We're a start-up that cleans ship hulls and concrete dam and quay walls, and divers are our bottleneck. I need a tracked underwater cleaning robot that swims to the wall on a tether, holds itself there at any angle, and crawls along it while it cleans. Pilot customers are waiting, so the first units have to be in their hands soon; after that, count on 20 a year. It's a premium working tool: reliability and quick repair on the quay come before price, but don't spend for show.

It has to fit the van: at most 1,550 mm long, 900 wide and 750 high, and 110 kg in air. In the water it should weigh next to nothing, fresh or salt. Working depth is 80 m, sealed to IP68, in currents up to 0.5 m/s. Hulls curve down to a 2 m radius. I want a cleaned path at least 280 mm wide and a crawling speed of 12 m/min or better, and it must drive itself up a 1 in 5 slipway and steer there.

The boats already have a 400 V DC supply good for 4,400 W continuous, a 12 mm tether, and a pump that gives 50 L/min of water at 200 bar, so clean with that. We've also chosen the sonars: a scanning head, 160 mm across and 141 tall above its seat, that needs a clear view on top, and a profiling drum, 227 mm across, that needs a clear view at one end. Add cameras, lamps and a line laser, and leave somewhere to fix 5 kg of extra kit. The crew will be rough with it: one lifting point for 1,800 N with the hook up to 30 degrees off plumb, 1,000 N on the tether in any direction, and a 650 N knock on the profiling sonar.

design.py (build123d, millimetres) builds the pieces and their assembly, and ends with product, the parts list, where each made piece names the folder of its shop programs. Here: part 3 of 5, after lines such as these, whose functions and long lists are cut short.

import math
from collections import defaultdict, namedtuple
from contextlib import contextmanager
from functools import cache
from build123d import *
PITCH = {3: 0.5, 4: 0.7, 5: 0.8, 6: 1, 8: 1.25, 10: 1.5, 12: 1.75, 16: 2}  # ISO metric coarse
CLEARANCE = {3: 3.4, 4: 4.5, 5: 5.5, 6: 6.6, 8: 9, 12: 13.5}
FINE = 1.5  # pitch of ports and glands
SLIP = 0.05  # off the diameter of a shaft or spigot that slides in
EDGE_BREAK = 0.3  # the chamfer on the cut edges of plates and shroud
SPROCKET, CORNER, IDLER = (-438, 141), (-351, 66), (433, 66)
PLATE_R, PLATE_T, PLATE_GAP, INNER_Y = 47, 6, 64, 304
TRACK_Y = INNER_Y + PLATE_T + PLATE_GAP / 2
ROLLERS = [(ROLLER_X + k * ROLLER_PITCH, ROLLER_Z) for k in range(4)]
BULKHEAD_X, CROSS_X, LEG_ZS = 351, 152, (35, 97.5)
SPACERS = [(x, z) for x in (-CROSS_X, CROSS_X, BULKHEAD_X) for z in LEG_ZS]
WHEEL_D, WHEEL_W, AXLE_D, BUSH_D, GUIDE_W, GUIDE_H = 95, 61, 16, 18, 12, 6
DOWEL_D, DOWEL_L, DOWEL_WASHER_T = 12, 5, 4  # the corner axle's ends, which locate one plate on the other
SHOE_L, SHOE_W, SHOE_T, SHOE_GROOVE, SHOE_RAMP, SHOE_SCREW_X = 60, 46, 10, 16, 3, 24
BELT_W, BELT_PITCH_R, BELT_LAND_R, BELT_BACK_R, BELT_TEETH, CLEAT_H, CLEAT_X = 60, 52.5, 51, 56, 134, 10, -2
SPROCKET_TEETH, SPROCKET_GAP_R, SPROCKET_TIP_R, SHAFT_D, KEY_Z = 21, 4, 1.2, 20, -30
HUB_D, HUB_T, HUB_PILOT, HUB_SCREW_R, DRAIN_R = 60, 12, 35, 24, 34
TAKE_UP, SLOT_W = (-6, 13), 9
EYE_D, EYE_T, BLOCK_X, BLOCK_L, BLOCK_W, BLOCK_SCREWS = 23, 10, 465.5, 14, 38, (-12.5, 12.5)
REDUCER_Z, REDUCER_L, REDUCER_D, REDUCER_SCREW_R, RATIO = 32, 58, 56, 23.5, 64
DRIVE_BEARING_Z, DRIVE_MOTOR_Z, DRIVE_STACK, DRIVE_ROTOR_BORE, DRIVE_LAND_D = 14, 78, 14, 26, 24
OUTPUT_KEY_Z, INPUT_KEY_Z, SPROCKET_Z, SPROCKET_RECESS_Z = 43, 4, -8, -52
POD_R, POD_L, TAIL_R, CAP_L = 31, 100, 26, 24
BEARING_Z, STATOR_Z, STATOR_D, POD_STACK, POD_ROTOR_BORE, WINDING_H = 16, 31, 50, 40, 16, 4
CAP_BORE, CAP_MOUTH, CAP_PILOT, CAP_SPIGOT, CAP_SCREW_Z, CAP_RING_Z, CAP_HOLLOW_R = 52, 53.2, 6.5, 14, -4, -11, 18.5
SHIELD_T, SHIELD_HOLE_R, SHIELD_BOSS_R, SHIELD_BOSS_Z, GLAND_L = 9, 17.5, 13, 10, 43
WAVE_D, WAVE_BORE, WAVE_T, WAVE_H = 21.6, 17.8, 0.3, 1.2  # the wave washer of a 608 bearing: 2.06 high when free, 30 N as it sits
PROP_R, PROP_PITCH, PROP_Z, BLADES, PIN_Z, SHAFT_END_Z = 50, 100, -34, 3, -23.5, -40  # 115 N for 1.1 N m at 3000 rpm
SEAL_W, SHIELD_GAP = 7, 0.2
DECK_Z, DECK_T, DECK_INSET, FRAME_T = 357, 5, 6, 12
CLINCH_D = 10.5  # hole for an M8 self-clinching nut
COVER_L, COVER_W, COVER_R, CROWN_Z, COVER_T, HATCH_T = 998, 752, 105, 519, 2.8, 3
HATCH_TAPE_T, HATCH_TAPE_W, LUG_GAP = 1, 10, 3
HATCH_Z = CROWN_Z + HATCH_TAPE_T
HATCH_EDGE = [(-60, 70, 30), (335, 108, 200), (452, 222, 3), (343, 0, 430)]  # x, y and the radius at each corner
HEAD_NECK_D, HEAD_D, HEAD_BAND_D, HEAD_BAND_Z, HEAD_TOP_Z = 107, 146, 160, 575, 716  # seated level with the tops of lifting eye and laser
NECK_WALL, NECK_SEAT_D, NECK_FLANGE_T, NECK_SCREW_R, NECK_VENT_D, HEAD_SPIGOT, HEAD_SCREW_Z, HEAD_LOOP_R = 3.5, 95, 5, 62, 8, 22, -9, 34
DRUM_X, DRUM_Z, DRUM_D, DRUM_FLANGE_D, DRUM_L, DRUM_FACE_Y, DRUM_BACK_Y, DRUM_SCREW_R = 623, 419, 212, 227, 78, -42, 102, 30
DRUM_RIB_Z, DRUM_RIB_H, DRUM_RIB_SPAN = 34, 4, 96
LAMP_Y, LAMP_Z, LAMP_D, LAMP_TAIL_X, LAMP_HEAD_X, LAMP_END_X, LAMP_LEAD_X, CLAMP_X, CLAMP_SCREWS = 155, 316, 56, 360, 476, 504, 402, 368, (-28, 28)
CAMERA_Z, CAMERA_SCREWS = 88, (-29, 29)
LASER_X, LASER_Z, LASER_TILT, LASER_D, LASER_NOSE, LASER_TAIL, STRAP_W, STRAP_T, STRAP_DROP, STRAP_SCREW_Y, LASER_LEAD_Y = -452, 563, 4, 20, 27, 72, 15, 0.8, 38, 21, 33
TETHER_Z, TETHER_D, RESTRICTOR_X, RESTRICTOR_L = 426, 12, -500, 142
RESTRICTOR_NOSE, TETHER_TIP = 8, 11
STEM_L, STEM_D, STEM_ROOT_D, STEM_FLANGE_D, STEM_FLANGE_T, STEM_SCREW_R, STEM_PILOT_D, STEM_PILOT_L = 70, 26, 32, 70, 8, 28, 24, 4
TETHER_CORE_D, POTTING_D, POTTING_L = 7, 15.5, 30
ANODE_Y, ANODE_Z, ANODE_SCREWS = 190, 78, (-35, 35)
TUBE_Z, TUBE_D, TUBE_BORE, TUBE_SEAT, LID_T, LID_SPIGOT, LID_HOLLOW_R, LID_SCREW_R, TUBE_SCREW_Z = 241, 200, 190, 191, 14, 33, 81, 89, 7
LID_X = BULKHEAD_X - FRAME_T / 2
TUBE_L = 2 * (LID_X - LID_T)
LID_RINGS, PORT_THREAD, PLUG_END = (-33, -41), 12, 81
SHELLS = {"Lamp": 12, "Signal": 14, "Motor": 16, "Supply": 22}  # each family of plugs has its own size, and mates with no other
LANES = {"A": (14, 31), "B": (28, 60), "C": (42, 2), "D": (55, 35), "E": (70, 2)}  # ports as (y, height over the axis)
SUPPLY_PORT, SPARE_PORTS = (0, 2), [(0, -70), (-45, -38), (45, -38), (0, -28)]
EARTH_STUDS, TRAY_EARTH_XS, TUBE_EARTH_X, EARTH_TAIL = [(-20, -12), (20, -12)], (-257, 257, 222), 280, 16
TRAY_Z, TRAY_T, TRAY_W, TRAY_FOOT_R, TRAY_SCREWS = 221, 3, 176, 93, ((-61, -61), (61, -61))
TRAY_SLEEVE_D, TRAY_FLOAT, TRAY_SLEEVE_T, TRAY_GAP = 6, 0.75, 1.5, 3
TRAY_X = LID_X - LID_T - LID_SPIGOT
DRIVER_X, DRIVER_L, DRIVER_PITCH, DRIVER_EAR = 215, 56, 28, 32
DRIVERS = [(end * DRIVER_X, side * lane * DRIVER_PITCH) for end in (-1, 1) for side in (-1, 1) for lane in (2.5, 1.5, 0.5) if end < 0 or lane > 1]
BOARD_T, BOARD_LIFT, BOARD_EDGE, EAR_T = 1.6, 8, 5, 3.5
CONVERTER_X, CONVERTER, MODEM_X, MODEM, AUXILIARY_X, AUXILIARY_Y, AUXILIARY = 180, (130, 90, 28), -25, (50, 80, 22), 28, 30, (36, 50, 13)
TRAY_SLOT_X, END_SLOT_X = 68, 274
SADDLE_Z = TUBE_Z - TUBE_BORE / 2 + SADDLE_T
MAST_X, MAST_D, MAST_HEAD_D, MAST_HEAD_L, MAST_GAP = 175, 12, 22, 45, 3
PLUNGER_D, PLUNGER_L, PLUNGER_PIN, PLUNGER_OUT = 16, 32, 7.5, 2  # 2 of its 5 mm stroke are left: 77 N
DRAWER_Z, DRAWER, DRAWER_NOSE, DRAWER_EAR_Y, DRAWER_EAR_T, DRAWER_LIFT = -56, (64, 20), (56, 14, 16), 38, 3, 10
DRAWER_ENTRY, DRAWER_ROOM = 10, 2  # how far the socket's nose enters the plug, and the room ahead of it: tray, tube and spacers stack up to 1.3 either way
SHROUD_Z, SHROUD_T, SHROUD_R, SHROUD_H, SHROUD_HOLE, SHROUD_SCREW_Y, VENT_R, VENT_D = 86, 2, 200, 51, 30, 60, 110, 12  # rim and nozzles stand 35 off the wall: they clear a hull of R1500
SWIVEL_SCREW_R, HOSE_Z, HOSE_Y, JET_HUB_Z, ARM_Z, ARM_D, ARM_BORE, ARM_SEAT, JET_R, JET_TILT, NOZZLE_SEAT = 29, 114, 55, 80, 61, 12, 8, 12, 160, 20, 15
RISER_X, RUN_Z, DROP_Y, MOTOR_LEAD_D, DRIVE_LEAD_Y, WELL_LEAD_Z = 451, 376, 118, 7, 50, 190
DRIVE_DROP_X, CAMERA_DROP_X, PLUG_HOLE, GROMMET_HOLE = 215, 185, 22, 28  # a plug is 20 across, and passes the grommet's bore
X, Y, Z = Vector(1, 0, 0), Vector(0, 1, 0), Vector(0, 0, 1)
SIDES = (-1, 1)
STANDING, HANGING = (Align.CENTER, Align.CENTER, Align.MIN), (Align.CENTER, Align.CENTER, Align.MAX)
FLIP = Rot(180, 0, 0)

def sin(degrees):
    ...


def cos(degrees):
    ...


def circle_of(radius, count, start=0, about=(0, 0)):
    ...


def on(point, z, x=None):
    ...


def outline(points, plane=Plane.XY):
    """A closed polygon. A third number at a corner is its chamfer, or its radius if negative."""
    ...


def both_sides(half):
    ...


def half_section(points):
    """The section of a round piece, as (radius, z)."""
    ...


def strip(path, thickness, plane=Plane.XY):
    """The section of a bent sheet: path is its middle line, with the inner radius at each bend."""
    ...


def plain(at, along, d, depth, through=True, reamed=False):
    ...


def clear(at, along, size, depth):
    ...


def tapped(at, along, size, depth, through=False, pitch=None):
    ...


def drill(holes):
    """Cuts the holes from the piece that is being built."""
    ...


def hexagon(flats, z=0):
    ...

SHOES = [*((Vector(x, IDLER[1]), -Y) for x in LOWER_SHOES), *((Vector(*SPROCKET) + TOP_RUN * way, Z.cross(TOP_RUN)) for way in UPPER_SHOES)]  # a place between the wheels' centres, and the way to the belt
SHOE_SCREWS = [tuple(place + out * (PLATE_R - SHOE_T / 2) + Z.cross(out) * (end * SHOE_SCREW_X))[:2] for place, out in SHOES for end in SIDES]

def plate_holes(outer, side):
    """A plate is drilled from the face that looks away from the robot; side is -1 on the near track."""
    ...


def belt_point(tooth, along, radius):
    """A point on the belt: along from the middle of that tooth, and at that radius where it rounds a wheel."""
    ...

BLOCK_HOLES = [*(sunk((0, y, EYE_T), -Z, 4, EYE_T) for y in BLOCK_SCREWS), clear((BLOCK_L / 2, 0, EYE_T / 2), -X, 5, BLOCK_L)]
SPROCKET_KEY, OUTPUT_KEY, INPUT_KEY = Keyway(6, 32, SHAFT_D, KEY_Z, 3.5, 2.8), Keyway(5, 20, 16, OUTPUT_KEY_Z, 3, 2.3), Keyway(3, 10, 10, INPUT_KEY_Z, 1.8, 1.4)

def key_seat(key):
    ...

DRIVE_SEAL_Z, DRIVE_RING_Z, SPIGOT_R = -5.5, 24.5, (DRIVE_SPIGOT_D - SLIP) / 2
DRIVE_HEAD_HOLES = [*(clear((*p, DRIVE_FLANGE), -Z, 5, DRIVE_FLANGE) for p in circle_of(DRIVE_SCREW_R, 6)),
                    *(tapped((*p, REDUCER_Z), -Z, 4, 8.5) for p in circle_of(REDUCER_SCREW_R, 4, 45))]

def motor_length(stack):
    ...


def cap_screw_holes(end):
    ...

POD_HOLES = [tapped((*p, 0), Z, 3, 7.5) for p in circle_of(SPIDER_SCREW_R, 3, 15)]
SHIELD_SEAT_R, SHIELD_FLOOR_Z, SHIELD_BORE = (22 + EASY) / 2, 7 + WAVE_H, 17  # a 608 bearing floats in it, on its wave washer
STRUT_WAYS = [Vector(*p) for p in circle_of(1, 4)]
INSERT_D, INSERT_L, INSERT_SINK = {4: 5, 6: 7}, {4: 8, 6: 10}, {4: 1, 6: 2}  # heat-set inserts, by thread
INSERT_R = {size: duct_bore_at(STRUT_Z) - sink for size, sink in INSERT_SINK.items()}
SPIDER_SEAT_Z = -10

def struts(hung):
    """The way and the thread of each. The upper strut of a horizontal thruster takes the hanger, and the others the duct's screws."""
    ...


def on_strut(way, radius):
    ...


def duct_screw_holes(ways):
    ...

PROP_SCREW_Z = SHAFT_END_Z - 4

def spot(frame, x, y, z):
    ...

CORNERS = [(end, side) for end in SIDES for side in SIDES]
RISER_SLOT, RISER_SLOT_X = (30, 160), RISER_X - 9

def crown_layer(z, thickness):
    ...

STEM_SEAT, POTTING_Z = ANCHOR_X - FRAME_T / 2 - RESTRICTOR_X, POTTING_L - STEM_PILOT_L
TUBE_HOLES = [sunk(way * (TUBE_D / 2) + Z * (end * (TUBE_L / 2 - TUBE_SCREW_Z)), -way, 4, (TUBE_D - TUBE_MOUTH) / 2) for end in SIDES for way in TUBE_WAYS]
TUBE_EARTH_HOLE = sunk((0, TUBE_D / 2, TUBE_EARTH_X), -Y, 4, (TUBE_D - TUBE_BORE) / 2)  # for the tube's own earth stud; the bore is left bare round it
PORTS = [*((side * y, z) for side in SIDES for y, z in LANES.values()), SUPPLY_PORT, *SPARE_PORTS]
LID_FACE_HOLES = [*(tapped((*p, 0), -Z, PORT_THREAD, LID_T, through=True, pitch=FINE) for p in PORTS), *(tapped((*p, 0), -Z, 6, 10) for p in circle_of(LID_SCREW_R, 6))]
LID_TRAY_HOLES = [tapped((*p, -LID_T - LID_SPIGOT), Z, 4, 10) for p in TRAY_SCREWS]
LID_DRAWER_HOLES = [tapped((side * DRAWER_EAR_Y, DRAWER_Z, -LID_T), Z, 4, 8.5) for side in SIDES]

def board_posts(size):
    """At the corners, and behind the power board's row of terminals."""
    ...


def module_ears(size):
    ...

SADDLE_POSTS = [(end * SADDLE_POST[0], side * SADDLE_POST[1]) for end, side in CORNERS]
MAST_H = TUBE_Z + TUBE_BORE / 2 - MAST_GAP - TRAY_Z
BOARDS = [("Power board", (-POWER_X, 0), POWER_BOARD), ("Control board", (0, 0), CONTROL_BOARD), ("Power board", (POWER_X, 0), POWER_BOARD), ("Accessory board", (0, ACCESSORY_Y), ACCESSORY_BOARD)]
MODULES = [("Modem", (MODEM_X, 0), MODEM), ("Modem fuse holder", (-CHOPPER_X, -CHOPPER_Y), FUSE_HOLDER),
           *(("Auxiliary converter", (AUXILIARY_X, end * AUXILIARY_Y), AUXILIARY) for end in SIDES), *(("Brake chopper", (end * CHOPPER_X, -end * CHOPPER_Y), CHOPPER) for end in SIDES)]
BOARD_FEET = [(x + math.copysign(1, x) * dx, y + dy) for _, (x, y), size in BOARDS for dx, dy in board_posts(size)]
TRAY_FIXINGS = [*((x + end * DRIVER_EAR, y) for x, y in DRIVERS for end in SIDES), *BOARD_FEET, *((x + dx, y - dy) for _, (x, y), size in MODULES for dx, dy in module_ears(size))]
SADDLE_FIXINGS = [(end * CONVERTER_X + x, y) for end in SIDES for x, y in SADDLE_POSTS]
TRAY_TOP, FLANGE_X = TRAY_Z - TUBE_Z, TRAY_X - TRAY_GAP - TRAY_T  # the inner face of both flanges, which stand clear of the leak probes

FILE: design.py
TRAY = both_sides([(-FLANGE_X - TRAY_T / 2, -TUBE_BORE / 2), (-FLANGE_X - TRAY_T / 2, TRAY_TOP - TRAY_T / 2, TRAY_T)])
TRAY_HOLES = [*(tapped((x, TRAY_TOP, -y), -Y, 3, TRAY_T, through=True) for x, y in TRAY_FIXINGS), *(tapped((x, TRAY_TOP, 0), -Y, 4, TRAY_T, through=True) for x in TRAY_EARTH_XS),
              *(tapped((FLANGE_X + TRAY_T, DRAWER_Z, side * DRAWER_EAR_Y), -X, 3, TRAY_T, through=True) for side in SIDES)]


@cache
def make_tray():
    """Drawn as (x, z, -y) about the tube's axis. It stands on the saddles, and floats on two sleeves at the raised cap."""
    with BuildPart() as tray:
        extrude(strip(TRAY, TRAY_T), TRAY_W / 2, both=True)
        with BuildSketch(Plane.ZY):
            Circle(TRAY_FOOT_R)
        extrude(amount=TRAY_X + 1, both=True, mode=Mode.INTERSECT)
        with BuildSketch(Plane.ZY):
            with Locations((0, DRAWER_Z - 3)):
                RectangleRounded(DRAWER_NOSE[0] + 6, 34, 6)
        extrude(amount=TRAY_X + 1, both=True, mode=Mode.SUBTRACT)
        with BuildSketch(Plane.XZ):  # ways for the wires
            with GridLocations(2 * TRAY_SLOT_X, 0, 2, 1):
                RectangleRounded(20, 120, 6)
            with GridLocations(2 * END_SLOT_X, 0, 2, 1):
                RectangleRounded(20, 76, 6)
        extrude(amount=TRAY_T + 1 - TRAY_TOP, mode=Mode.SUBTRACT)
        drill([plain((TRAY_GAP - TRAY_X, z, y), X, TRAY_SLEEVE_D + 2 * TRAY_FLOAT, TRAY_T) for y, z in TRAY_SCREWS] + [clear((x, TRAY_TOP, y), -Y, 4, TRAY_T) for x, y in SADDLE_FIXINGS]
              + [clear((end * MAST_X, TRAY_TOP, 0), -Y, 6, TRAY_T) for end in SIDES] + TRAY_HOLES)
    return tray.part


@cache
def make_board(size):
    with BuildPart() as board:
        with BuildSketch():
            Rectangle(*size)
            with Locations(*board_posts(size)):
                Circle(1.6, mode=Mode.SUBTRACT)
        extrude(amount=BOARD_T)
    return board.part


# ---------------------------------------------------------------- jet disc

SHROUD = [(SHROUD_HOLE / 2, SHROUD_T / 2), (SHROUD_R - 12, SHROUD_T / 2, 12), (SHROUD_R, SHROUD_H)]  # z runs down
SHROUD_VENTS = [plain((*p, 0), Z, VENT_D, SHROUD_T)._replace(sink=VENT_D + 2 * EDGE_BREAK) for p in circle_of(VENT_R, 6, 30)]  # they let the air out at launch
SHROUD_HOLES = [*(clear((end * CROSS_X, side * SHROUD_SCREW_Y, 0), Z, 6, SHROUD_T) for end, side in CORNERS), *(clear((*p, 0), Z, 5, SHROUD_T) for p in circle_of(SWIVEL_SCREW_R, 4, 45)),
                *SHROUD_VENTS]


@cache
def make_shroud():
    with BuildPart() as shroud:
        revolve(strip(SHROUD, SHROUD_T, Plane.XZ), Axis.Z)
        drill(SHROUD_HOLES)
    return shroud.part


JET_HUB_R, JET_HEAD_R, ARM_DROP = 18, 12, ARM_Z - JET_HUB_Z
JET_HUB = [(0, 0), (JET_HUB_R, 0, 1), (JET_HUB_R, ARM_DROP - 12, 2), (0, ARM_DROP - 12)]
JET_HUB_PORT = tapped((0, 0, 0), -Z, 16, 11, pitch=FINE)
JET_HUB_BORE = plain((0, 0, 0), -Z, 10, 4 - ARM_DROP, through=False)
JET_HUB_HOLES = [plain((JET_HUB_R, 0, ARM_DROP), -X, ARM_BORE, 2 * JET_HUB_R), *(plain((end * JET_HUB_R, 0, ARM_DROP), -end * X, ARM_D + 0.1, JET_HUB_R - ARM_SEAT, through=False) for end in SIDES)]
JET_HEAD = [(0, 11), (JET_HEAD_R, 11, 2), (JET_HEAD_R, -NOZZLE_SEAT, 1), (0, -NOZZLE_SEAT)]
JET_HEAD_PORT = tapped((0, 0, -NOZZLE_SEAT), Z, 10, 8, pitch=1)
JET_HEAD_BORE = plain((0, 0, -NOZZLE_SEAT), Z, ARM_BORE, NOZZLE_SEAT + 4, through=False)
JET_HEAD_HOLES = [plain((-JET_HEAD_R, 0, 0), X, ARM_BORE, JET_HEAD_R - 1, through=False), plain((-JET_HEAD_R, 0, 0), X, ARM_D + 0.1, 5, through=False)]
ARM_L = JET_R - JET_HEAD_R + JET_HEAD_HOLES[1].depth - ARM_SEAT


@cache
def make_jet_hub():
    with BuildPart() as hub:
        revolve(half_section(JET_HUB), Axis.Z)
        drill([JET_HUB_PORT, JET_HUB_BORE, *JET_HUB_HOLES])
    return hub.part


@cache
def make_jet_head():
    with BuildPart() as head:
        revolve(half_section(JET_HEAD), Axis.Z)
        drill([JET_HEAD_PORT, JET_HEAD_BORE, *JET_HEAD_HOLES])
    return head.part


@cache
def make_jet_arm():
    with BuildPart() as arm:
        with BuildSketch():
            Circle(ARM_D / 2)
            Circle(ARM_BORE / 2, mode=Mode.SUBTRACT)
        extrude(amount=ARM_L)
    return arm.part


# ---------------------------------------------------------------- bought parts

CAP_HEAD = {3: 5.5, 4: 7, 5: 8.5, 6: 10, 8: 13}
SOCKET = {3: 2.5, 4: 3, 5: 4, 6: 5, 8: 6}
CIRCLIP_T, LUG_T, TOOTHED_T = 1.2, 1, {4: 0.5, 6: 0.7}

SCREW_NAMES = {"Cap screw": "ISO4762", "Button screw": "ISO7380", "Countersunk screw": "ISO10642"}


@cache
def make_screw(kind, d, length):
    lead, button = min(0.11 * d, 0.6), 0.95 * d if d < 6 else 0.875 * d
    head, top = {"Cap screw": ([(d / 2, 0), (CAP_HEAD[d] / 2, 0), (CAP_HEAD[d] / 2, d, 0.1 * d), (0, d)], d),
                 "Button screw": ([(d / 2, 0), (button, 0), (button, 0.09 * d), (0.88 * button, 0.24 * d), (0.68 * button, 0.42 * d), (0.4 * button, 0.55 * d), (0, 0.55 * d)], 0.55 * d),
                 "Countersunk screw": ([(d / 2, -0.62 * d), (1.12 * d, 0), (0, 0)], 0)}[kind]
    with BuildPart() as screw:
        revolve(half_section([(0, -length), (d / 2, -length, lead), *head]), Axis.Z)
        with BuildSketch(Plane.XY.offset(top)):
            RegularPolygon(SOCKET[d] / (2 if kind == "Cap screw" else 2.45), 6, major_radius=False)
        extrude(amount=-(0.55 if kind == "Cap screw" else 0.35) * d, mode=Mode.SUBTRACT)
    return screw.part


@cache
def make_tapping_screw(d, length):
    with BuildPart() as screw:
        revolve(half_section([(0, -length), (0.1 * d, -length), (d / 2, 0.8 * d - length), (d / 2, 0), (0.95 * d, 0), (0.95 * d, 0.48 * d), (0.62 * d, 0.83 * d), (0, 0.83 * d)]), Axis.Z)
        with Locations((0, 0, 0.83 * d)), PolarLocations(0, 2, angular_range=180):
            Box(d, 0.2 * d, 0.4 * d, align=HANGING, mode=Mode.SUBTRACT)
    return screw.part


@cache
def make_nut(d, flats, height, insert=0):
    """insert: the height of a lock nut's collar."""
    collar = [(0.47 * flats, height), (0.4 * flats, height + insert), (d / 2, height + insert)] if insert else [(d / 2, height)]
    with BuildPart() as nut:
        extrude(hexagon(flats), height + insert)
        revolve(half_section([(d / 2, 0), (flats / 2, 0), (0.6 * flats, 0.08 * flats), (0.6 * flats, height - 0.08 * flats), (flats / 2, height), *collar]), Axis.Z, mode=Mode.INTERSECT)
    return nut.part


@cache
def make_ring(bore, d, length):
    """A washer, a spacer or a bearing's ring."""
    with BuildPart() as ring:
        with BuildSketch():
            Circle(d / 2)
            Circle(bore / 2, mode=Mode.SUBTRACT)
        extrude(amount=length)
    return ring.part


@cache
def make_floating_bearing(inner):
    """A ring of the 608."""
    with BuildPart() as ring:
        revolve(half_section([(4, 0), (6.25, 0), (6.25, 7), (4, 7)] if inner else [(6.3, 0), (11, 0, 0.3), (11, 7, 0.3), (6.3, 7)]), Axis.Z)
        with Locations((0, 0, 3.5)):
            Torus(7.9, 2 if inner else 1.98, mode=Mode.SUBTRACT if inner else Mode.ADD)
    return ring.part


@cache
def make_pin(d, start, end):
    with BuildPart() as pin:
        revolve(half_section([(0, start), (d / 2, start, 0.1 * d), (d / 2, end, 0.1 * d), (0, end)]), Axis.Z)
    return pin.part


@cache
def make_o_ring(bore, cord):
    with BuildPart() as ring:
        Torus((bore + cord) / 2, cord / 2)
    return ring.part


@cache
def make_lip_seal(shaft, d):
    r, outer = shaft / 2, d / 2
    with BuildPart() as seal:
        revolve(half_section([(r + 1.5, 0), (outer, 0, 0.4), (outer, 7, 0.4), (outer - 1.4, 7), (outer - 1.4, 2), (r + 2.2, 2), (r + 2.2, 6.5), (r + 1.4, 6.5), (r, 5), (r + 1.4, 2)]), Axis.Z)
    return seal.part


@cache
def make_bush(bore, d, length, flange, flange_t):
    with BuildPart() as bush:
        revolve(half_section([(bore / 2, flange_t - length), (d / 2, flange_t - length, 0.5), (d / 2, 0), (flange / 2, 0), (flange / 2, flange_t), (bore / 2, flange_t)]), Axis.Z)
    return bush.part


@cache
def make_circlip(groove, lug, width, gap):
    """DIN 471, 1.2 thick, as it sits in its groove."""
    inner, across = groove / 2, gap / 2 + 2
    with BuildPart() as clip:
        with BuildSketch() as flat:
            with Locations((0, 0.2 * width)):
                Circle(inner + 0.8 * width)
            with Locations((-across, -0.6 * inner), (across, -0.6 * inner)):
                Rectangle(4, inner + lug, align=(Align.CENTER, Align.MAX))
            Circle(inner + lug, mode=Mode.INTERSECT)
            Circle(inner, mode=Mode.SUBTRACT)
            Rectangle(gap, inner + 2 * lug, align=(Align.CENTER, Align.MAX), mode=Mode.SUBTRACT)
            fillet(flat.vertices(), 0.15 * width)
            with Locations(*[(side * across, -math.sqrt((inner + lug - 2) ** 2 - across ** 2)) for side in SIDES]):
                Circle(1, mode=Mode.SUBTRACT)
        extrude(amount=CIRCLIP_T)
    return clip.part


@cache
def make_wave_washer():
    """Three waves, at its working height."""
    wave = (WAVE_H - WAVE_T) / 2
    rims = [Edge.make_spline([(d / 2 * cos(a), d / 2 * sin(a), wave + wave * cos(3 * a)) for a in range(0, 360, 10)], periodic=True) for d in (WAVE_BORE, WAVE_D)]
    with BuildPart() as washer:
        extrude(Face.make_surface_from_curves(*rims), WAVE_T, dir=Z)
    return washer.part


@cache
def make_key(key):
    with BuildPart() as bar:
        with BuildSketch():
            SlotOverall(key.length, key.width)
        extrude(amount=key.width)
    return bar.part


@cache
def make_stator(stack):
    with BuildPart() as stator:
        with BuildSketch():
            Circle(STATOR_D / 2)
            Circle(17.5, mode=Mode.SUBTRACT)
            with PolarLocations(17.5, 18):
                Rectangle(2.4, 1.2, mode=Mode.SUBTRACT)
        extrude(amount=stack)
    return stator.part


@cache
def make_windings(stack):
    with BuildPart() as windings:
        for start, end in ((0, -WINDING_H), (stack, stack + WINDING_H)):
            revolve(half_section([(18.8, start), (23.4, start), (23.4, end, 1.2), (18.8, end, 1.2)]), Axis.Z)
    return windings.part


@cache
def make_rotor(stack, bore):
    with BuildPart() as rotor:
        with BuildSketch(Plane.XY.offset(-2)):
            Circle(16.9)
            Circle(bore / 2, mode=Mode.SUBTRACT)
            with PolarLocations(16.9, 10):
                Rectangle(4, 0.8, mode=Mode.SUBTRACT)
        extrude(amount=stack + 4)
    return rotor.part


OUTPUT_L = 24


@cache
def make_reducer_case():
    with BuildPart() as case:
        revolve(half_section([(16.5, -4), (18.45, -4, 0.5), (18.45, 0), (REDUCER_D / 2, 0, 0.5), (REDUCER_D / 2, REDUCER_L, 0.5), (9.05, REDUCER_L), (9.05, OUTPUT_L + 0.2),
                              (13.05, OUTPUT_L + 0.2), (13.05, 0), (16.5, 0)]), Axis.Z)
        with PolarLocations(REDUCER_SCREW_R, 4, 45):
            Cylinder(2.25, REDUCER_L, align=STANDING, mode=Mode.SUBTRACT)
            with Locations((0, 0, REDUCER_L)):
                Cylinder(3.8, 5, align=HANGING, mode=Mode.SUBTRACT)
    return case.part


@cache
def make_reducer_hub(key, d, start, end):
    with BuildPart() as hub:
        with BuildSketch(Plane.XY.offset(start)):
            Circle(d / 2)
            Circle(key.shaft / 2, mode=Mode.SUBTRACT)
            Rectangle(key.shaft / 2 + key.hub, key.width, align=(Align.MIN, Align.CENTER), mode=Mode.SUBTRACT)
        extrude(amount=end - start)
    return hub.part


@cache
def make_penetrator():
    bore = MOTOR_LEAD_D / 2 + 0.1
    with BuildPart() as gland:
        revolve(half_section([(bore, -11), (8, -11, 0.8), (8, 0), (10.5, 0), (10.5, 2), (12.7, 2, 0.8), (12.7, 17, -5), (6.7, 17), (6.7, GLAND_L, 0.8), (bore, GLAND_L)]), Axis.Z)
        with PolarLocations(14, 6, 30):  # the flutes of its domed nut
            Cylinder(3.2, GLAND_L, align=STANDING, mode=Mode.SUBTRACT)
    return gland.part


@cache
def make_port_fitting(outside, length):
    """A hexagon with a face seal on an M12 x 1.5 stud: a socket, a sensor or a blanking plug."""
    with BuildPart() as fitting:
        revolve(half_section([(0, -LID_T - 2), (PORT_THREAD / 2, -LID_T - 2, 0.8), (PORT_THREAD / 2, 0), (0, 0)]), Axis.Z)
        revolve(half_section([(0, 0), (outside / 2, 0), (outside / 2, length, 0.8), (0, length)]), Axis.Z)
        extrude(hexagon(max(19, outside + 2)), 8)
    return fitting.part


SOCKET_L, PLUG_Z = 24, 12


@cache
def make_plug(shell):
    sleeve = max(10, shell / 2 + 2)
    with BuildPart() as plug:
        revolve(half_section([(shell / 2, PLUG_Z), (sleeve, PLUG_Z, 0.5), (sleeve, 25), (sleeve - 1, 26), (sleeve - 1, 33), (sleeve, 33), (sleeve, 37, 0.5), (7.5, 37), (5, 49), (5, PLUG_END, 0.5), (0, PLUG_END), (0, SOCKET_L), (shell / 2, SOCKET_L)]), Axis.Z)
    return plug.part


DRAWER_BACK, DRAWER_END, DRAWER_PINS = 24, LID_X - LID_T - DRAWER_LIFT - FLANGE_X, [(-22, 0), (22, 0)]


def drawer_ears(hole):
    with BuildSketch() as sketch:
        SlotCenterToCenter(2 * DRAWER_EAR_Y, 12)
        with GridLocations(2 * DRAWER_EAR_Y, 0, 2, 1):
            Circle(hole / 2, mode=Mode.SUBTRACT)
    return sketch.face()


@cache
def make_drawer_socket():
    """On the tray; its nose floats 1.5 each way."""
    with BuildPart() as socket:
        Box(*DRAWER, DRAWER_BACK, align=HANGING)
        extrude(drawer_ears(CLEARANCE[3]), -DRAWER_EAR_T)
        Box(*DRAWER_NOSE, align=STANDING)
        with Locations((0, 0, DRAWER_NOSE[2])), Locations(*DRAWER_PINS):
            Cylinder(2.1, 20, align=HANGING, mode=Mode.SUBTRACT)
    return socket.part


@cache
def make_drawer_plug():
    """On the low cap, which is wired on the bench; its guide pins enter before the cap's O-rings grip."""
    mouth, floor = DRAWER_NOSE[2] - DRAWER_ENTRY, DRAWER_NOSE[2] + DRAWER_ROOM
    with BuildPart() as plug:
        with Locations((0, 0, mouth)):
            Box(*DRAWER, DRAWER_END - mouth, align=STANDING)
            Box(DRAWER_NOSE[0] + 0.4, DRAWER_NOSE[1] + 0.4, floor - mouth, align=STANDING, mode=Mode.SUBTRACT)
        extrude(Pos(0, 0, DRAWER_END) * drawer_ears(CLEARANCE[4]), -DRAWER_EAR_T)
        with Locations(*DRAWER_PINS):
            add(make_pin(4, floor - 19, floor + 1))
    return plug.part


@cache
def make_plunger_body():
    with BuildPart() as body:
        revolve(half_section([(0, -PLUNGER_L), (PLUNGER_D / 2, -PLUNGER_L, 1.6), (PLUNGER_D / 2, 0, 1.6), (PLUNGER_PIN / 2 + SLIP, 0), (PLUNGER_PIN / 2 + SLIP, -10), (0, -10)]), Axis.Z)
        Box(PLUNGER_D, 1.6, 1.5, align=HANGING, mode=Mode.SUBTRACT)  # for the driver
    return body.part


@cache
def make_plunger_pin():
    """As it sits, pressed in by the tube."""
    with BuildPart() as pin:
        revolve(half_section([(0, -10), (PLUNGER_PIN / 2, -10), (PLUNGER_PIN / 2, PLUNGER_OUT, -3.2), (0, PLUNGER_OUT)]), Axis.Z)
    return pin.part


@cache
def make_module(size):
    with BuildPart() as module:
        with BuildSketch():
            RectangleRounded(*size[:2], 3)
        extrude(amount=size[2])
        with BuildSketch():
            with Locations(*(module_ears(size) if size[0] != DRIVER_L else [(end * DRIVER_EAR, 0) for end in SIDES])):
                Rectangle(9, 9)
                Circle(1.7, mode=Mode.SUBTRACT)
        extrude(amount=EAR_T)
    return module.part


@cache
def make_clinch_nut():
    with BuildPart() as nut:
        revolve(half_section([(4, -1.4), (CLINCH_D / 2, -1.4), (CLINCH_D / 2, 0), (6.35, 0), (6.35, 5.5, 0.5), (4, 5.5)]), Axis.Z)
    return nut.part


@cache
def make_insert(size):
    with BuildPart() as insert:
        revolve(half_section([(size / 2, -INSERT_L[size]), (INSERT_D[size] / 2, -INSERT_L[size]), (INSERT_D[size] / 2, 0), (size / 2, 0)]), Axis.Z)
    return insert.part


EARTH_CRIMP = Vector(0, EARTH_TAIL, 2.6)


@cache
def make_earth_lug():
    with BuildPart() as lug:
        with BuildSketch():
            Circle(4.5)
            Rectangle(5, EARTH_TAIL, align=(Align.CENTER, Align.MIN))
            Circle(2.15, mode=Mode.SUBTRACT)
        extrude(amount=LUG_T)
        with Locations(on(EARTH_CRIMP - 8 * Y, Y)):
            Cylinder(2.2, 8, align=STANDING)
    return lug.part


@cache
def make_grommet():
    bore, rim, waist = PLUG_HOLE / 2, GROMMET_HOLE / 2 + 2.5, GROMMET_HOLE / 2
    with BuildPart() as grommet:
        revolve(half_section([(bore, -2.5), (waist - 1, -2.5), (waist + 0.8, 0), (waist, 0), (waist, DECK_T), (rim, DECK_T), (rim, DECK_T + 2, -1.5), (bore, DECK_T + 2, -1)]), Axis.Z)
    return grommet.part


@cache
def make_edge_grommet():
    """A strip that lines one half of a riser slot, up to the keel"""
    (width, length), wall, lip = RISER_SLOT, 1.5, 2.5
    with BuildPart() as liner:
        with BuildSketch(Plane.XY.offset(-wall)):
            RectangleRounded(width + 2 * lip, length + 2 * lip, 8 + lip)
            RectangleRounded(width - 2 * wall, length - 2 * wall, 8 - wall, mode=Mode.SUBTRACT)
        extrude(amount=DECK_T + 2 * wall)
        with BuildSketch():
            Rectangle(2 * width, 2 * length)
            RectangleRounded(width, length, 8, mode=Mode.SUBTRACT)
        extrude(amount=DECK_T, mode=Mode.SUBTRACT)
        split(bisect_by=Plane.XZ.offset(FRAME_T / 2 + 1))
    return liner.part


@cache
def make_hatch_tape():
    """Round both openings, with a gap for the air"""
    (x0, y0, _), (x1, y1, _) = HATCH_EDGE[:2]
    with BuildSketch() as band:
        edge = add(outline([(x0 + 3, 3 - y0, -30), (x1, 3 - y1, -30), (x1, y1 - 3, -30), (x0 + 3, y0 - 3, -30)]))
        offset(edge, -HATCH_TAPE_W, mode=Mode.SUBTRACT)
        with Locations((x1, 0)):
            Rectangle(3 * HATCH_TAPE_W, 120, mode=Mode.SUBTRACT)
    with BuildPart() as tape:
        extrude(crown_layer(CROWN_Z, HATCH_TAPE_T), COVER_L / 2, both=True)
        extrude(band.sketch, HATCH_Z + 10, mode=Mode.INTERSECT)
    return tape.part


HEAD_SPIGOT_R = NECK_SEAT_D / 2 - 0.2
HEAD_HOLES = [tapped((end * HEAD_SPIGOT_R, 0, HEAD_SCREW_Z), -end * X, 5, 12) for end in SIDES]
HEAD_LOOP = circle_of(HEAD_LOOP_R, 6, 150)  # the lead's spare turn, from the socket round to the hole in the neck
HEAD_SOCKET = on((*HEAD_LOOP[0], -HEAD_SPIGOT), -Z)


@cache
def make_scanning_sonar():
    top = HEAD_TOP_Z - HEAD_BAND_Z
    with BuildPart() as sonar:
        revolve(half_section([(0, -HEAD_SPIGOT), (HEAD_SPIGOT_R, -HEAD_SPIGOT, 1), (HEAD_SPIGOT_R, 0), (HEAD_BAND_D / 2, 0, -2), (HEAD_BAND_D / 2, 24), (HEAD_D / 2 + 1.5, 35), (HEAD_D / 2, 35),
                              (HEAD_D / 2, top - 29, -90), (HEAD_D / 2 - 9, top, -12), (0, top)]), Axis.Z)
        with Locations(HEAD_SOCKET):
            Cylinder(SHELLS["Signal"] / 2, SOCKET_L, align=STANDING)
        drill(HEAD_HOLES)
    return sonar.part


DRUM_DEPTH, DRUM_HUB_R, DRUM_FLANGE_T = DRUM_BACK_Y - DRUM_FACE_Y, 45, 14
DRUM_HOLES = [tapped((*p, DRUM_DEPTH), -Z, 6, 12) for p in circle_of(DRUM_SCREW_R, 4, 45)]
DRUM_SOCKET = (-DRUM_HUB_R - 14, DRUM_DEPTH - 16)


@cache
def make_sonar_face():
    with BuildPart() as face:
        revolve(half_section([(0, 0), (DRUM_D / 2, 0, 1), (DRUM_D / 2, 6), (0, 6)]), Axis.Z)
    return face.part


@cache
def make_profiling_sonar():
    back = DRUM_L + DRUM_FLANGE_T
    with BuildPart() as sonar:
        revolve(half_section([(0, 6), (DRUM_D / 2, 6), (DRUM_D / 2, DRUM_L - 22), (DRUM_FLANGE_D / 2, DRUM_L), (DRUM_FLANGE_D / 2, back, 2), (DRUM_HUB_R, back),
                              (DRUM_HUB_R, DRUM_DEPTH, 1), (0, DRUM_DEPTH)]), Axis.Z)
        with BuildSketch(Plane.XZ.rotated((0, 0, 180 - DRUM_RIB_SPAN / 2))):  # a rib on the side toward the robot
            with Locations((DRUM_D / 2, DRUM_RIB_Z)):
                Rectangle(2 * DRUM_RIB_H, DRUM_L - DRUM_RIB_Z, align=(Align.CENTER, Align.MIN))
        revolve(axis=Axis.Z, revolution_arc=DRUM_RIB_SPAN)
        with Locations(on((DRUM_SOCKET[0], 0, DRUM_SOCKET[1]), -X)):
            Cylinder(8, 20, align=HANGING)
        drill(DRUM_HOLES)
    return sonar.part


LAMP_L, LAMP_BOOT = LAMP_END_X - LAMP_TAIL_X, LAMP_D / 2 + 7


@cache
def make_lamp():
    head = LAMP_HEAD_X - LAMP_TAIL_X
    with BuildPart() as lamp:
        revolve(half_section([(0, 0), (LAMP_D / 2, 0, 1), (LAMP_D / 2, head), (35, head, 1), (35, LAMP_L, -4), (29, LAMP_L), (29, LAMP_L - 5), (0, LAMP_L - 5)]), Axis.Z)
        with Locations(on((LAMP_BOOT, 0, LAMP_LEAD_X - LAMP_TAIL_X), X)):
            Cylinder(5, 12, align=HANGING)
    return lamp.part


@cache
def make_window(d):
    with BuildPart() as window:
        Cylinder(d / 2, 4, align=STANDING)
    return window.part


CAMERA_L = 62


@cache
def make_camera():
    with BuildPart() as camera:
        with BuildSketch():
            SlotOverall(2 * CAMERA_SCREWS[1] + 12, 16)
            with Locations(*[(y, 0) for y in CAMERA_SCREWS]):
                Circle(2.25, mode=Mode.SUBTRACT)
        extrude(amount=5)
        revolve(half_section([(0, 0), (22, 0), (22, CAMERA_L, 2), (17, CAMERA_L), (17, CAMERA_L - 5), (0, CAMERA_L - 5)]), Axis.Z)
    return camera.part


@cache
def make_laser():
    with BuildPart() as laser:
        revolve(half_section([(0, 2 - LASER_NOSE), (6, 2 - LASER_NOSE), (6, -LASER_NOSE), (LASER_D / 2, -LASER_NOSE, 0.8), (LASER_D / 2, LASER_TAIL, 0.8), (0, LASER_TAIL)]), Axis.Z)
    return laser.part


@cache
def make_tether():
    """Runs unbroken through restrictor and stem; its jacket ends at the potting. The 200 m beyond the restrictor are left off"""
    tip, jacket = STEM_SEAT + RESTRICTOR_L + TETHER_TIP, TETHER_D / 2 - SLIP
    with BuildPart() as tether:
        revolve(half_section([(0, -STEM_PILOT_L), (TETHER_CORE_D / 2, -STEM_PILOT_L), (TETHER_CORE_D / 2, POTTING_Z), (jacket, POTTING_Z), (jacket, tip, -3), (0, tip)]), Axis.Z)
    return tether.part


@cache
def make_tether_potting():
    """Epoxy, poured into the splayed aramid braid."""
    core = TETHER_CORE_D / 2 + 0.02
    with BuildPart() as cone:
        revolve(half_section([(core, -STEM_PILOT_L), (POTTING_D / 2, -STEM_PILOT_L), (TETHER_D / 2, POTTING_Z), (core, POTTING_Z)]), Axis.Z)
    return cone.part


STANDOFF_DEPTH = 8.5


@cache
def make_standoff():
    with BuildPart() as standoff:
        extrude(hexagon(10), FRAME_T)
        revolve(half_section([(0, -8), (3, -8, 0.6), (3, 0), (0, 0)]), Axis.Z)
        drill([plain((0, 0, FRAME_T), -Z, 6, STANDOFF_DEPTH, through=False)])
    return standoff.part


@cache
def make_anode():
    with BuildPart() as anode:
        with BuildSketch():
            RectangleRounded(100, 30, 8)
        extrude(amount=14, taper=10)
        with Locations(*[(y, 0, 0) for y in ANODE_SCREWS]):
            Cylinder(3.3, 14, align=STANDING, mode=Mode.SUBTRACT)
            with Locations((0, 0, 7)):
                Cylinder(6, 7, align=STANDING, mode=Mode.SUBTRACT)
    return anode.part


SWIVEL_H, SWIVEL_PORT_X, SWIVEL_PORT_Z = 52, -62, HOSE_Z - SHROUD_Z
SWIVEL_HOLES = [tapped((*p, 0), Z, 5, 9, through=True) for p in circle_of(SWIVEL_SCREW_R, 4, 45)]


@cache
def make_swivel_body():
    """Its inlet is G3/8, drawn with the hose's crimped end."""
    with BuildPart() as body:
        revolve(half_section([(0, 0), (36, 0), (36, 9, 1), (22, 9), (22, SWIVEL_H, 2), (0, SWIVEL_H)]), Axis.Z)
        with Locations(on((0, 0, SWIVEL_PORT_Z), -X)):
            Cylinder(10, -SWIVEL_PORT_X, align=STANDING)
            Cylinder(4, -SWIVEL_PORT_X, align=STANDING, mode=Mode.SUBTRACT)
        Cylinder(10.03, SWIVEL_PORT_Z - 8, align=STANDING, mode=Mode.SUBTRACT)
        with Locations((0, 0, 8)):
            Cylinder(13.03, 6.1, align=STANDING, mode=Mode.SUBTRACT)
        Cylinder(4, SWIVEL_PORT_Z + 4, align=STANDING, mode=Mode.SUBTRACT)
        drill(SWIVEL_HOLES)
    return body.part


@cache
def make_swivel_spindle():
    seat = JET_HUB_Z - SHROUD_Z
    with BuildPart() as spindle:
        revolve(half_section([(4, seat - 9), (8, seat - 9, 0.8), (8, seat), (10, seat), (10, 8.05), (13, 8.05), (13, 14.05), (10, 14.05), (10, SWIVEL_PORT_Z - 8.1), (4, SWIVEL_PORT_Z - 8.1)]), Axis.Z)
    return spindle.part


@cache
def make_jet_nozzle():
    with BuildPart() as nozzle:
        extrude(hexagon(14), 6)
        revolve(half_section([(0, -6.5), (5, -6.5, 0.6), (5, 0), (6, 0), (6, 6), (4, 11), (0, 11)]), Axis.Z)
        revolve(half_section([(0, -6.5), (3, -6.5), (0.8, 4), (0.8, 8), (2, 11), (0, 11)]), Axis.Z, mode=Mode.SUBTRACT)
    return nozzle.part


UNION_L = 34


@cache
def make_hose_union():
    """ISO 8434-1, size 10 L: M16 x 1.5 on both ends."""
    with BuildPart() as union:
        revolve(half_section([(0, -UNION_L), (8, -UNION_L, 0.8), (8, 22, 0.8), (0, 22)]), Axis.Z)
        extrude(hexagon(22), 8)
        Cylinder(4, 2 * UNION_L, mode=Mode.SUBTRACT)
    return union.part


# ---------------------------------------------------------------- places, bodies and order of assembly

placed, bodies, stages = defaultdict(list), defaultdict(list, frame=[]), [[]]
joins, joints, couples, drives, cables, screw_sizes = [], [], [], [], [], {}


def rounded(vector):
    return [round(v, 4) + 0.0 for v in vector]


def axis_of(frame, way=Z):
    return spot(frame, *way) - frame.position


def copy_of(piece, at, body="frame"):
    placed[piece].append(at)
    bodies[body].append(f"{piece}-{len(placed[piece])}")
    return bodies[body][-1]


def step(copies, way=None, travel=0, **more):
    stages[-1].append({"put": list(copies), **({"from": rounded(way), "travel": travel} if travel else {}), **more})


def put(piece, at, travel=0, way=None, body="frame", **more):
    """Places one copy, which comes from its own +z unless a way is given."""
    name = copy_of(piece, at, body)
    step([name], way or axis_of(at), travel, **more)
    return name


def put_all(piece, places, travel, way=None, body="frame"):
    """Places copies; those that come from the same side go in one step."""
    rows, names = defaultdict(list), [copy_of(piece, at, body) for at in places]
    for name, at in zip(names, places):
        rows[tuple(rounded(way or axis_of(at)))].append(name)
    for direction, row in rows.items():
        step(row, direction, travel)
    return names


def screws(kind, d, length, places, body="frame", travel=0):
    screw_sizes[f"{kind} M{d}x{length}"] = f"{SCREW_NAMES[kind]} M{d}x{length}"
    return put_all(f"{kind} M{d}x{length}", places, travel or length + 4, body=body)


def heads(frame, holes, lift=0):
    """Where screws stand on these holes of a piece, lift above their mouths."""
    return [frame * on(Vector(h.at) - Vector(h.along) * lift, -Vector(h.along)) for h in holes]


@contextmanager
def aside(name, way=None, travel=0, **more):
    """What is put inside this is built apart, and then put in as one."""
    stages.append([])
    yield
    steps = stages.pop()
    stages[-1].append({"group": name, "steps": steps})
    step([f"@{name}"], way, travel, **more)


def hinge(name, frame, parent="frame", axis=None, **more):
    joints.append({"name": name, "type": "hinge", "on": parent, "moves": name, "at": rounded(frame.position), "axis": rounded(axis or axis_of(frame)), **more})


def bearing(size, at, way, travel, shaft, body):
    inner, outer = copy_of(f"Bearing {size} inner ring", at, body), copy_of(f"Bearing {size} outer ring", at)
    step([inner, outer], way, travel)
    joins.append([inner, shaft, "press"])
    return outer


def lip_seals(size, mouth, housing):
    """Two in a row from outside, both with their lips toward the water."""
    for k in (2, 1):
        joins.append([put(f"Shaft seal {size}", mouth * Pos(0, 0, k * SEAL_W) * FLIP, 20), housing, "press"])


def motor(name, case, frame, housing, kind, stack, shaft_piece, key=None):
    """Fills a pod or a drive can from its nose end; case clocks what stands still, and frame the shaft. Gives stator, rotor and shaft.

    The bearings are pressed on the shaft by their inner rings, and both outer rings slide in. The 6001 is bonded on its shoulder and takes the thrust; the 608 floats."""
    nose, end = axis_of(frame), motor_length(stack)
    seat = end - CAP_SPIGOT - SHIELD_T
    stator = [copy_of(f"{kind} {part}", case * Pos(0, 0, STATOR_Z)) for part in ("stator", "windings")]
    step(stator, nose, 90)
    with aside(f"{name} rotor", nose, 160):
        shaft = put(shaft_piece, frame, body=name)
        rotor = put(f"{kind} rotor", frame * Pos(0, 0, STATOR_Z), 70, body=name)
        tail = bearing(6001, frame * Pos(0, 0, BEARING_Z), -nose, 80, shaft, name)
        bearing(608, frame * Pos(0, 0, seat), nose, 15, shaft, name)
        if key:
            put("Key 3x3x10", frame * key_seat(key), 10, body=name)
    with aside(f"{name} shield", nose, 35):
        shield = put("Bearing shield", case * Pos(0, 0, seat))
        put("Wave washer", case * Pos(0, 0, seat + SHIELD_FLOOR_Z - WAVE_H), 12, -nose)  # stuck in with grease
    joins.append([put("Cable bush", case * Pos(SHIELD_HOLE_R, 0, seat), 12), shield, "press"])
    with aside(f"{name} cap", nose, 25):
        put("Nose cap", case * Pos(0, 0, end))
        put("O-ring 48x2", case * Pos(0, 0, end + CAP_RING_Z), 20, -nose)
        put("Penetrator", case * Pos(0, 0, end + CAP_L), 20)
    screws("Countersunk screw", 3, 8, heads(case, cap_screw_holes(end)))
    joins.extend([*pair, "glue"] for pair in ((stator[0], housing), (tail, housing), (shield, housing), (rotor, shaft)))  # retaining compound, of medium strength on bearing and shield
    way = [(0, end + 8), (0, end + 3), (SHIELD_HOLE_R, end - 11), (SHIELD_HOLE_R, seat), (SHIELD_HOLE_R + 2, STATOR_Z + stack + WINDING_H)]
    for y, colour in ((-2.05, "red"), (0, "black"), (2.05, "white")):  # the three phases, 1.5 mm2 in PTFE
        lead(2, *(spot(case, x, y, z) for x, z in way), finish=f"{colour} plastic")
    if kind == "Track motor":  # its Hall sensors
        lead(1.8, *(spot(case, x - 1.9, 1, z) for x, z in way), finish="grey plastic")
    return stator[0], rotor, shaft


def thruster(name, frame, duct, hand):
    nose, hung = axis_of(frame), duct == "Level duct"
    pod = put("Pod", frame)
    lip_seals("10x22x7", frame, pod)
    stator, rotor, shaft = motor(name, frame, frame, pod, "Thruster motor", POD_STACK, "Propeller shaft")
    with aside(f"{name} spider", -nose, 50):
        spider = put("Level spider" if hung else "Spider", frame)
        for way, size in struts(hung):
            joins.append([put(f"Insert M{size}", frame * on_strut(way, INSERT_R[size]), INSERT_L[size] + 4), spider, "press"])  # melted in
    screws("Cap screw", 3, 16, heads(frame, POD_HOLES, -SPIDER_SEAT_Z))
    joins.append([put("Cross pin", frame * on((-10, 0, PIN_Z), X), 25, axis_of(frame, Vector(1, 0, 0)), name), shaft, "press"])
    put("Right-hand propeller" if hand > 0 else "Left-hand propeller", frame, 35, -nose, name)
    joins.append([*screws("Cap screw", 4, 12, [frame * Pos(0, 0, PROP_SCREW_Z) * FLIP], name), shaft, "glue"])  # thread locker
    put(duct, frame, 100, -nose)
    screws("Countersunk screw", 4, 16, heads(frame, duct_screw_holes(STRUT_WAYS[hung:])))
    hinge(name, frame)
    drives.append({"joint": name, "by": [stator, rotor], "rated": 1.2, "peak": 3.2, "speed": 18000, "brake": False})


def drive_frame(side):
    centre = Vector(*SPROCKET)
    teeth = [belt_point(k, 0, BELT_PITCH_R) - centre for k in range(BELT_TEETH)]
    first = next(t for t in teeth if t.length < BELT_PITCH_R + 0.01 and t.Y > 0)
    step_angle = 360 / SPROCKET_TEETH
    angle = 270 + (math.degrees(math.atan2(first.Y, first.X)) - 270 + step_angle / 2) % step_angle - step_angle / 2
    return on((SPROCKET[0], side * INNER_Y, SPROCKET[1]), -side * Y, (cos(angle), 0, sin(angle)))


def upright(y):
    """For flat pieces that are drawn as (x, z) and are thick toward -y."""
    return on((0, y, 0), -Y, X)


def across(place, y, way):
    return on((place[0], y, place[1]), way, X)


def shoe_frame(place, out, side):
    back, up = place + out * (PLATE_R - SHOE_T), Vector(out.X, 0, out.Y)
    return on((back.X, side * (INNER_Y + PLATE_T), back.Y), up, (side * Y).cross(up))


NUT_BACKED_OFF, NUT_OFF = (mm * 360 / PITCH[5] for mm in (-TAKE_UP[0], 11))  # degrees: to slacken the belt, and to leave the rod


def tensioner(name, side, face, y):
    """On one plate of a track; face is the way that the plate looks."""
    slider = f"{name} tensioner"
    with aside(f"{name} tensioner {abs(y):.0f}", face * Y, 20):
        eye = put("Tension eye", across(IDLER, y, face * Y), body=slider)
        middle = Vector(0, y + face * EYE_T / 2, IDLER[1])
        rod = put("Tension rod", on(middle + X * (IDLER[0] + 50), X), 15, body=slider)
        joins.append([rod, eye, "glue"])  # thread locker
        put("Tension block", across((BLOCK_X, IDLER[1]), y, face * Y), 35, X)
        seat, turner = on(middle + X * (BLOCK_X + BLOCK_L / 2), X, Z), f"{name} {'outer' if face == side else 'inner'} tension nut"
        put("Lock nut M5", seat, 20, body=turner)
    hinge(turner, seat, slider, type="screw", pitch=PITCH[5], range=[0, NUT_OFF], comes_out=True)
    screws("Countersunk screw", 4, 16, heads(across((BLOCK_X, IDLER[1]), y, face * Y), BLOCK_HOLES[:2]))
    screws("Cap screw", 8, 30, [across(IDLER, y + face * EYE_T, face * Y)], slider)

def inner_track(name, side):
    """The inner plate with its drive, axles and shoes."""
    inboard, unit, plate = -side * Y, drive_frame(side), upright(side * (INNER_Y + PLATE_T / 2) + PLATE_T / 2)
    case, body, spinner = on(unit.position, inboard, Z), f"{name} track", f"{name} track motor"
    put(f"{name.title()} inner plate", plate)
    with aside(f"{name} gearhead", inboard, 100):
        head = put("Drive head", case)
        lip_seals("24x35x7", case * Pos(0, 0, DRIVE_SEAL_Z), head)
        put("O-ring 53x2", case * Pos(0, 0, DRIVE_RING_Z), 15)
        with aside(f"{name} drive shaft", inboard, 120):
            shaft = put("Drive shaft", unit, body=body)
            for k in (1, 0):
                joins.append([bearing(6805, unit * Pos(0, 0, DRIVE_BEARING_Z + 7 * k), -inboard, 110, shaft, body), head, "press"])
            joins.append([put("Circlip 25", unit * Pos(0, 0, DRIVE_BEARING_Z - CIRCLIP_T), 100, -inboard, body), shaft, "snap"])
            put("Key 5x5x20", unit * key_seat(OUTPUT_KEY), 12, body=body)
        output, sun = (copy_of(f"Reducer {part}", unit * Pos(0, 0, REDUCER_Z), owner) for part, owner in (("output", body), ("input", spinner)))
        step([copy_of("Reducer case", case * Pos(0, 0, REDUCER_Z)), output, sun], inboard, 35)
        screws("Cap screw", 4, 60, heads(case, DRIVE_HEAD_HOLES[6:], REDUCER_L - 5))
    with aside(f"{name} motor", inboard, 85):
        stator, rotor, _ = motor(spinner, case * Pos(0, 0, DRIVE_MOTOR_Z), unit * Pos(0, 0, DRIVE_MOTOR_Z), put("Drive can", case), "Track motor", DRIVE_STACK, "Motor shaft", INPUT_KEY)
    screws("Countersunk screw", 5, 35, heads(plate, [h for h in plate_holes(False, side) if h.sink and h.d == CLEARANCE[5]]))
    put_all("Axle", [across(p, side * TRACK_Y, side * Y) for p in ROLLERS], 20)
    put("Corner axle", across(CORNER, side * TRACK_Y, side * Y), 20)
    put("Washer M8", across(CORNER, side * INNER_Y, inboard), 10)
    screws("Button screw", 8, 20, [across(CORNER, side * (INNER_Y - DOWEL_WASHER_T), inboard), *(across(p, side * INNER_Y, inboard) for p in ROLLERS)])
    put_all("Slide shoe", [shoe_frame(place, out, side) for place, out in SHOES], 20, side * Y)
    put_all("Tapping screw 4.2x16", [across(p, side * INNER_Y, inboard) for p in SHOE_SCREWS], 20)
    put("Axle", across(IDLER, side * TRACK_Y, side * Y), 20, body=f"{name} tensioner")
    tensioner(name, side, -side, side * INNER_Y)
    hinge(body, unit, axis=Y)
    hinge(spinner, unit, axis=Y)
    couples.append({"follows": spinner, "drive": body, "ratio": RATIO, "between": [sun, output], "unit": True})
    drives.append({"joint": body, "by": [stator, rotor], "rated": 21, "peak": 40, "speed": 275, "brake": False})  # 0.42 N m x 64 x 0.8
    return shaft


def outer_track(name, side, shaft):
    """What goes on the axles, then belt, float and outer plate.

    For the belt, the inner tension nut is off and the idler lies at the far end of the inner plate's long slot; it is drawn up again before the float goes in."""
    out, unit, body, face = side * Y, drive_frame(side), f"{name} track", side * (INNER_Y + 2 * PLATE_T + PLATE_GAP)
    plate, runners = upright(face - side * PLATE_T / 2 + PLATE_T / 2), []
    for label, place, piece in [("corner wheel", CORNER, "Wheel"), ("idler", IDLER, "Wheel"), *((f"roller {k + 1}", p, "Roller") for k, p in enumerate(ROLLERS))]:
        frame, runner = across(place, side * TRACK_Y, Y), f"{name} {label}"
        with aside(runner, out, 80):
            wheel = put(piece, frame, body=runner)
            for bush in put_all("Wheel bush", [frame * turn * Pos(0, 0, WHEEL_W / 2) for turn in (Pos(), FLIP)], 22, body=runner):
                joins.append([bush, wheel, "press"])
        hinge(runner, frame, f"{name} tensioner" if place is IDLER else "frame")
        runners.append((runner, wheel))
    put("Key 6x6x32", unit * key_seat(SPROCKET_KEY), 12, body=body)
    sprocket = put("Sprocket", unit, 80, out, body)
    joins.append([put("Circlip 20", unit * Pos(0, 0, SPROCKET_RECESS_Z - CIRCLIP_T), 35, out, body), shaft, "snap"])
    cord, belt = (put(piece, upright(side * TRACK_Y), in_place="wound") for piece in ("Belt cord", "Belt"))
    joins.append([belt, cord, "overmould"])
    put("Track float", upright(side * TRACK_Y + PLATE_GAP / 2), 80, out)
    couples.extend({"follows": runner, "drive": body, "between": [wheel, sprocket], "belt": belt} for runner, wheel in runners)
    with aside(f"{name} outer plate", out, 40):
        put(f"{name.title()} outer plate", plate)
        seat = on((SPROCKET[0], face - side * PLATE_T, SPROCKET[1]), -out, Z)
        joins.append([put("Bush hub", seat, 15), put("Shaft bush", seat * Pos(0, 0, HUB_T), 22), "press"])
        screws("Countersunk screw", 5, 16, heads(plate, [h for h in plate_holes(True, side) if h.sink and h.d == CLEARANCE[5]]))
    screws("Countersunk screw", 8, 20, [across(p, face, out) for p in ROLLERS])
    put("Washer M8", across(CORNER, face, out), 10)
    screws("Button screw", 8, 20, [across(CORNER, face + side * DOWEL_WASHER_T, out)])
    put_all("Plate screw", [across(p, face, out) for p in SPACERS], 20)
    tensioner(name, side, side, face)
    joints.insert(0, {"name": f"{name} tensioner", "type": "slide", "on": "frame", "moves": f"{name} tensioner", "at": [IDLER[0], side * TRACK_Y, IDLER[1]], "axis": [1, 0, 0],
                      "range": list(TAKE_UP), "after": {f"{name} {plate} tension nut": NUT_BACKED_OFF for plate in ("inner", "outer")},
                      "holds_by": [f"Tension eye-{len(placed['Tension eye'])}", f"{name.title()} outer plate-1"]})


def lid_frame(end):
    return on((end * LID_X, 0, TUBE_Z), end * X, end * Y)


def port_families(end):
    """The kind of socket in each port of a cap; the low end's spare ones carry dummy plugs."""
    lanes = {"A": "Signal", "B": "Motor" if end < 0 else "Signal", "C": "Motor", "D": "Motor", "E": "Lamp"}
    ports = {(side * y, z): lanes[lane] for side in SIDES for lane, (y, z) in LANES.items() if (end, side, lane) != (-1, 1, "A")}
    return ports | ({SUPPLY_PORT: "Supply"} if end < 0 else dict.fromkeys(SPARE_PORTS, "Signal"))


def cap_studs(end):
    """Where the earth lugs lie on a cap; their tails point up on the raised one, and down on the low one."""
    return [lid_frame(end) * on((*p, -LID_T), -Z, end * X) for p in EARTH_STUDS[end > 0:]]


TRAY_STUDS = [on((x, 0, TRAY_Z), Z, -math.copysign(1, x) * Y) for x in TRAY_EARTH_XS]
NUT_M4_T, TUBE_STUD_SEAT = 3.2, on((TUBE_EARTH_X, 0, TUBE_Z + math.sqrt(TUBE_BORE ** 2 - 8 ** 2) / 2), -Z, -Y)  # the washer's rim bites into the bore
TUBE_LUG = TUBE_STUD_SEAT * Pos(0, 0, TOOTHED_T[4] + NUT_M4_T)
DRAWER_AT = on((FLANGE_X, 0, TUBE_Z + DRAWER_Z), X, Y)


def earth_studs(seats, length):
    put_all("Toothed washer M4", seats, 10)
    put_all("Earth lug", [seat * Pos(0, 0, TOOTHED_T[4]) for seat in seats], 10)
    screws("Button screw", 4, length, [seat * Pos(0, 0, TOOTHED_T[4] + LUG_T) for seat in seats])


def end_cap(end):
    lid, families = lid_frame(end), port_families(end)
    cap = put("End cap", lid)
    for piece, z in (("Cap leak probe", -LID_T), ("Wall leak probe", -LID_T - LID_SPIGOT)):
        joins.append([put(piece, lid * Pos(0, 0, z) * FLIP, 40), cap, "glue"])
    for z in LID_RINGS:
        put("O-ring 185x3.55", lid * Pos(0, 0, z), 30, -end * X)
    for part, travel in (("socket", 22), ("plug", 20)):
        step([copy_of(f"{family} {part}", lid * Pos(*port)) for port, family in families.items() if (family, part) != ("Supply", "plug")], end * X, travel)
    put_all("Standoff", heads(lid, LID_FACE_HOLES[len(PORTS):]), 12)
    spare = [port for port in PORTS if port not in families]
    if end < 0:
        spare.remove(SPARE_PORTS[0])
        put("Depth sensor", lid * Pos(*SPARE_PORTS[0]), 22)
    put_all("Port plug", [lid * Pos(*port) for port in spare], 22)
    earth_studs(cap_studs(end), 8)
    if end > 0:
        put_all("Drawer spacer", heads(lid, LID_DRAWER_HOLES), 15)
        put("Drawer plug", DRAWER_AT, 40, -X)
        screws("Button screw", 4, 20, heads(lid, LID_DRAWER_HOLES, DRAWER_LIFT + DRAWER_EAR_T))


SLEEVE_LIFT = TRAY_T + 0.2


def tray():
    put("Tray", on((0, 0, TUBE_Z), -Y, X))
    put("Drawer socket", DRAWER_AT, 25, -X)
    screws("Button screw", 3, 6, [DRAWER_AT * Pos(side * DRAWER_EAR_Y, 0, -DRAWER_EAR_T) * FLIP for side in SIDES])
    earth_studs(TRAY_STUDS, 6)
    for piece, place, _ in MODULES:
        put(piece, Pos(*place, TRAY_Z - TRAY_T) * FLIP, 30)
    screws("Button screw", 3, 6, [Pos(*place, TRAY_Z - TRAY_T) * FLIP * Pos(*ear, EAR_T) for _, place, size in MODULES for ear in module_ears(size)])
    for end in SIDES:
        name, nose, bed = "raised" if end < 0 else "low", Pos(end * MAST_X, 0, TUBE_Z + TUBE_BORE / 2 - PLUNGER_OUT), Pos(end * CONVERTER_X, 0, SADDLE_Z)
        put("Plunger mast", Pos(end * MAST_X, 0, TRAY_Z), 10)
        screws("Button screw", 6, 16, [on((end * MAST_X, 0, TRAY_Z - TRAY_T), -Z)])
        step([copy_of("Plunger body", nose), copy_of("Plunger pin", nose)], Z, PLUNGER_L + 5)
        with aside(f"{name} saddle", -Z, 70):
            put("Heat saddle", bed)
            put("Main converter", bed, 30)
            screws("Button screw", 3, 10, [bed * Pos(*ear, EAR_T) for ear in module_ears(CONVERTER)])
            put_all("Saddle post", [bed * Pos(*p) for p in SADDLE_POSTS], 10)
    screws("Cap screw", 4, 70, [Pos(*p, TRAY_Z) for p in SADDLE_FIXINGS])
    put_all("Motor driver", [Pos(x, y, TRAY_Z) for x, y in DRIVERS], 20)
    screws("Button screw", 3, 6, [Pos(x + end * DRIVER_EAR, y, TRAY_Z + EAR_T) for x, y in DRIVERS for end in SIDES])
    feet = [Pos(*foot, TRAY_Z) for foot in BOARD_FEET]
    put_all("Board spacer", feet, 10)
    for piece, (x, y), _ in BOARDS:
        put(piece, Pos(x, y, TRAY_Z + BOARD_LIFT) * Rot(0, 0, 180 * (x < 0)), 20)
    screws("Button screw", 3, 12, [foot * Pos(0, 0, BOARD_LIFT + BOARD_T) for foot in feet], travel=MAST_H + 10)


def housing():
    """The raised cap is wired to the tray in the open; the tube's earth wire goes on through its open end; the low cap's wires meet the tray's in the drawer connector."""
    tube = on((0, 0, TUBE_Z), X, Y)
    end_cap(-1)
    put_all("Tray spacer", heads(lid_frame(-1), LID_TRAY_HOLES), 10)
    with aside("tray", X, 40):
        tray()
    put_all("Tray sleeve", heads(lid_frame(-1), LID_TRAY_HOLES, TRAY_GAP + SLEEVE_LIFT), 10)
    screws("Cap screw", 4, 16, heads(lid_frame(-1), LID_TRAY_HOLES, TRAY_GAP + SLEEVE_LIFT + TRAY_SLEEVE_T))
    put("Pressure tube", tube, TUBE_L + 20)
    put("Sealing screw", *heads(tube, [TUBE_EARTH_HOLE]), 25)
    for piece, seat in (("Toothed washer M4", TUBE_STUD_SEAT), ("Nut M4", TUBE_STUD_SEAT * Pos(0, 0, TOOTHED_T[4])), ("Earth lug", TUBE_LUG), ("Lock nut M4", TUBE_LUG * Pos(0, 0, LUG_T))):
        put(piece, seat, 20)
    with aside("low end cap", X, 50):
        end_cap(1)
    screws("Countersunk screw", 4, 12, heads(tube, TUBE_HOLES))
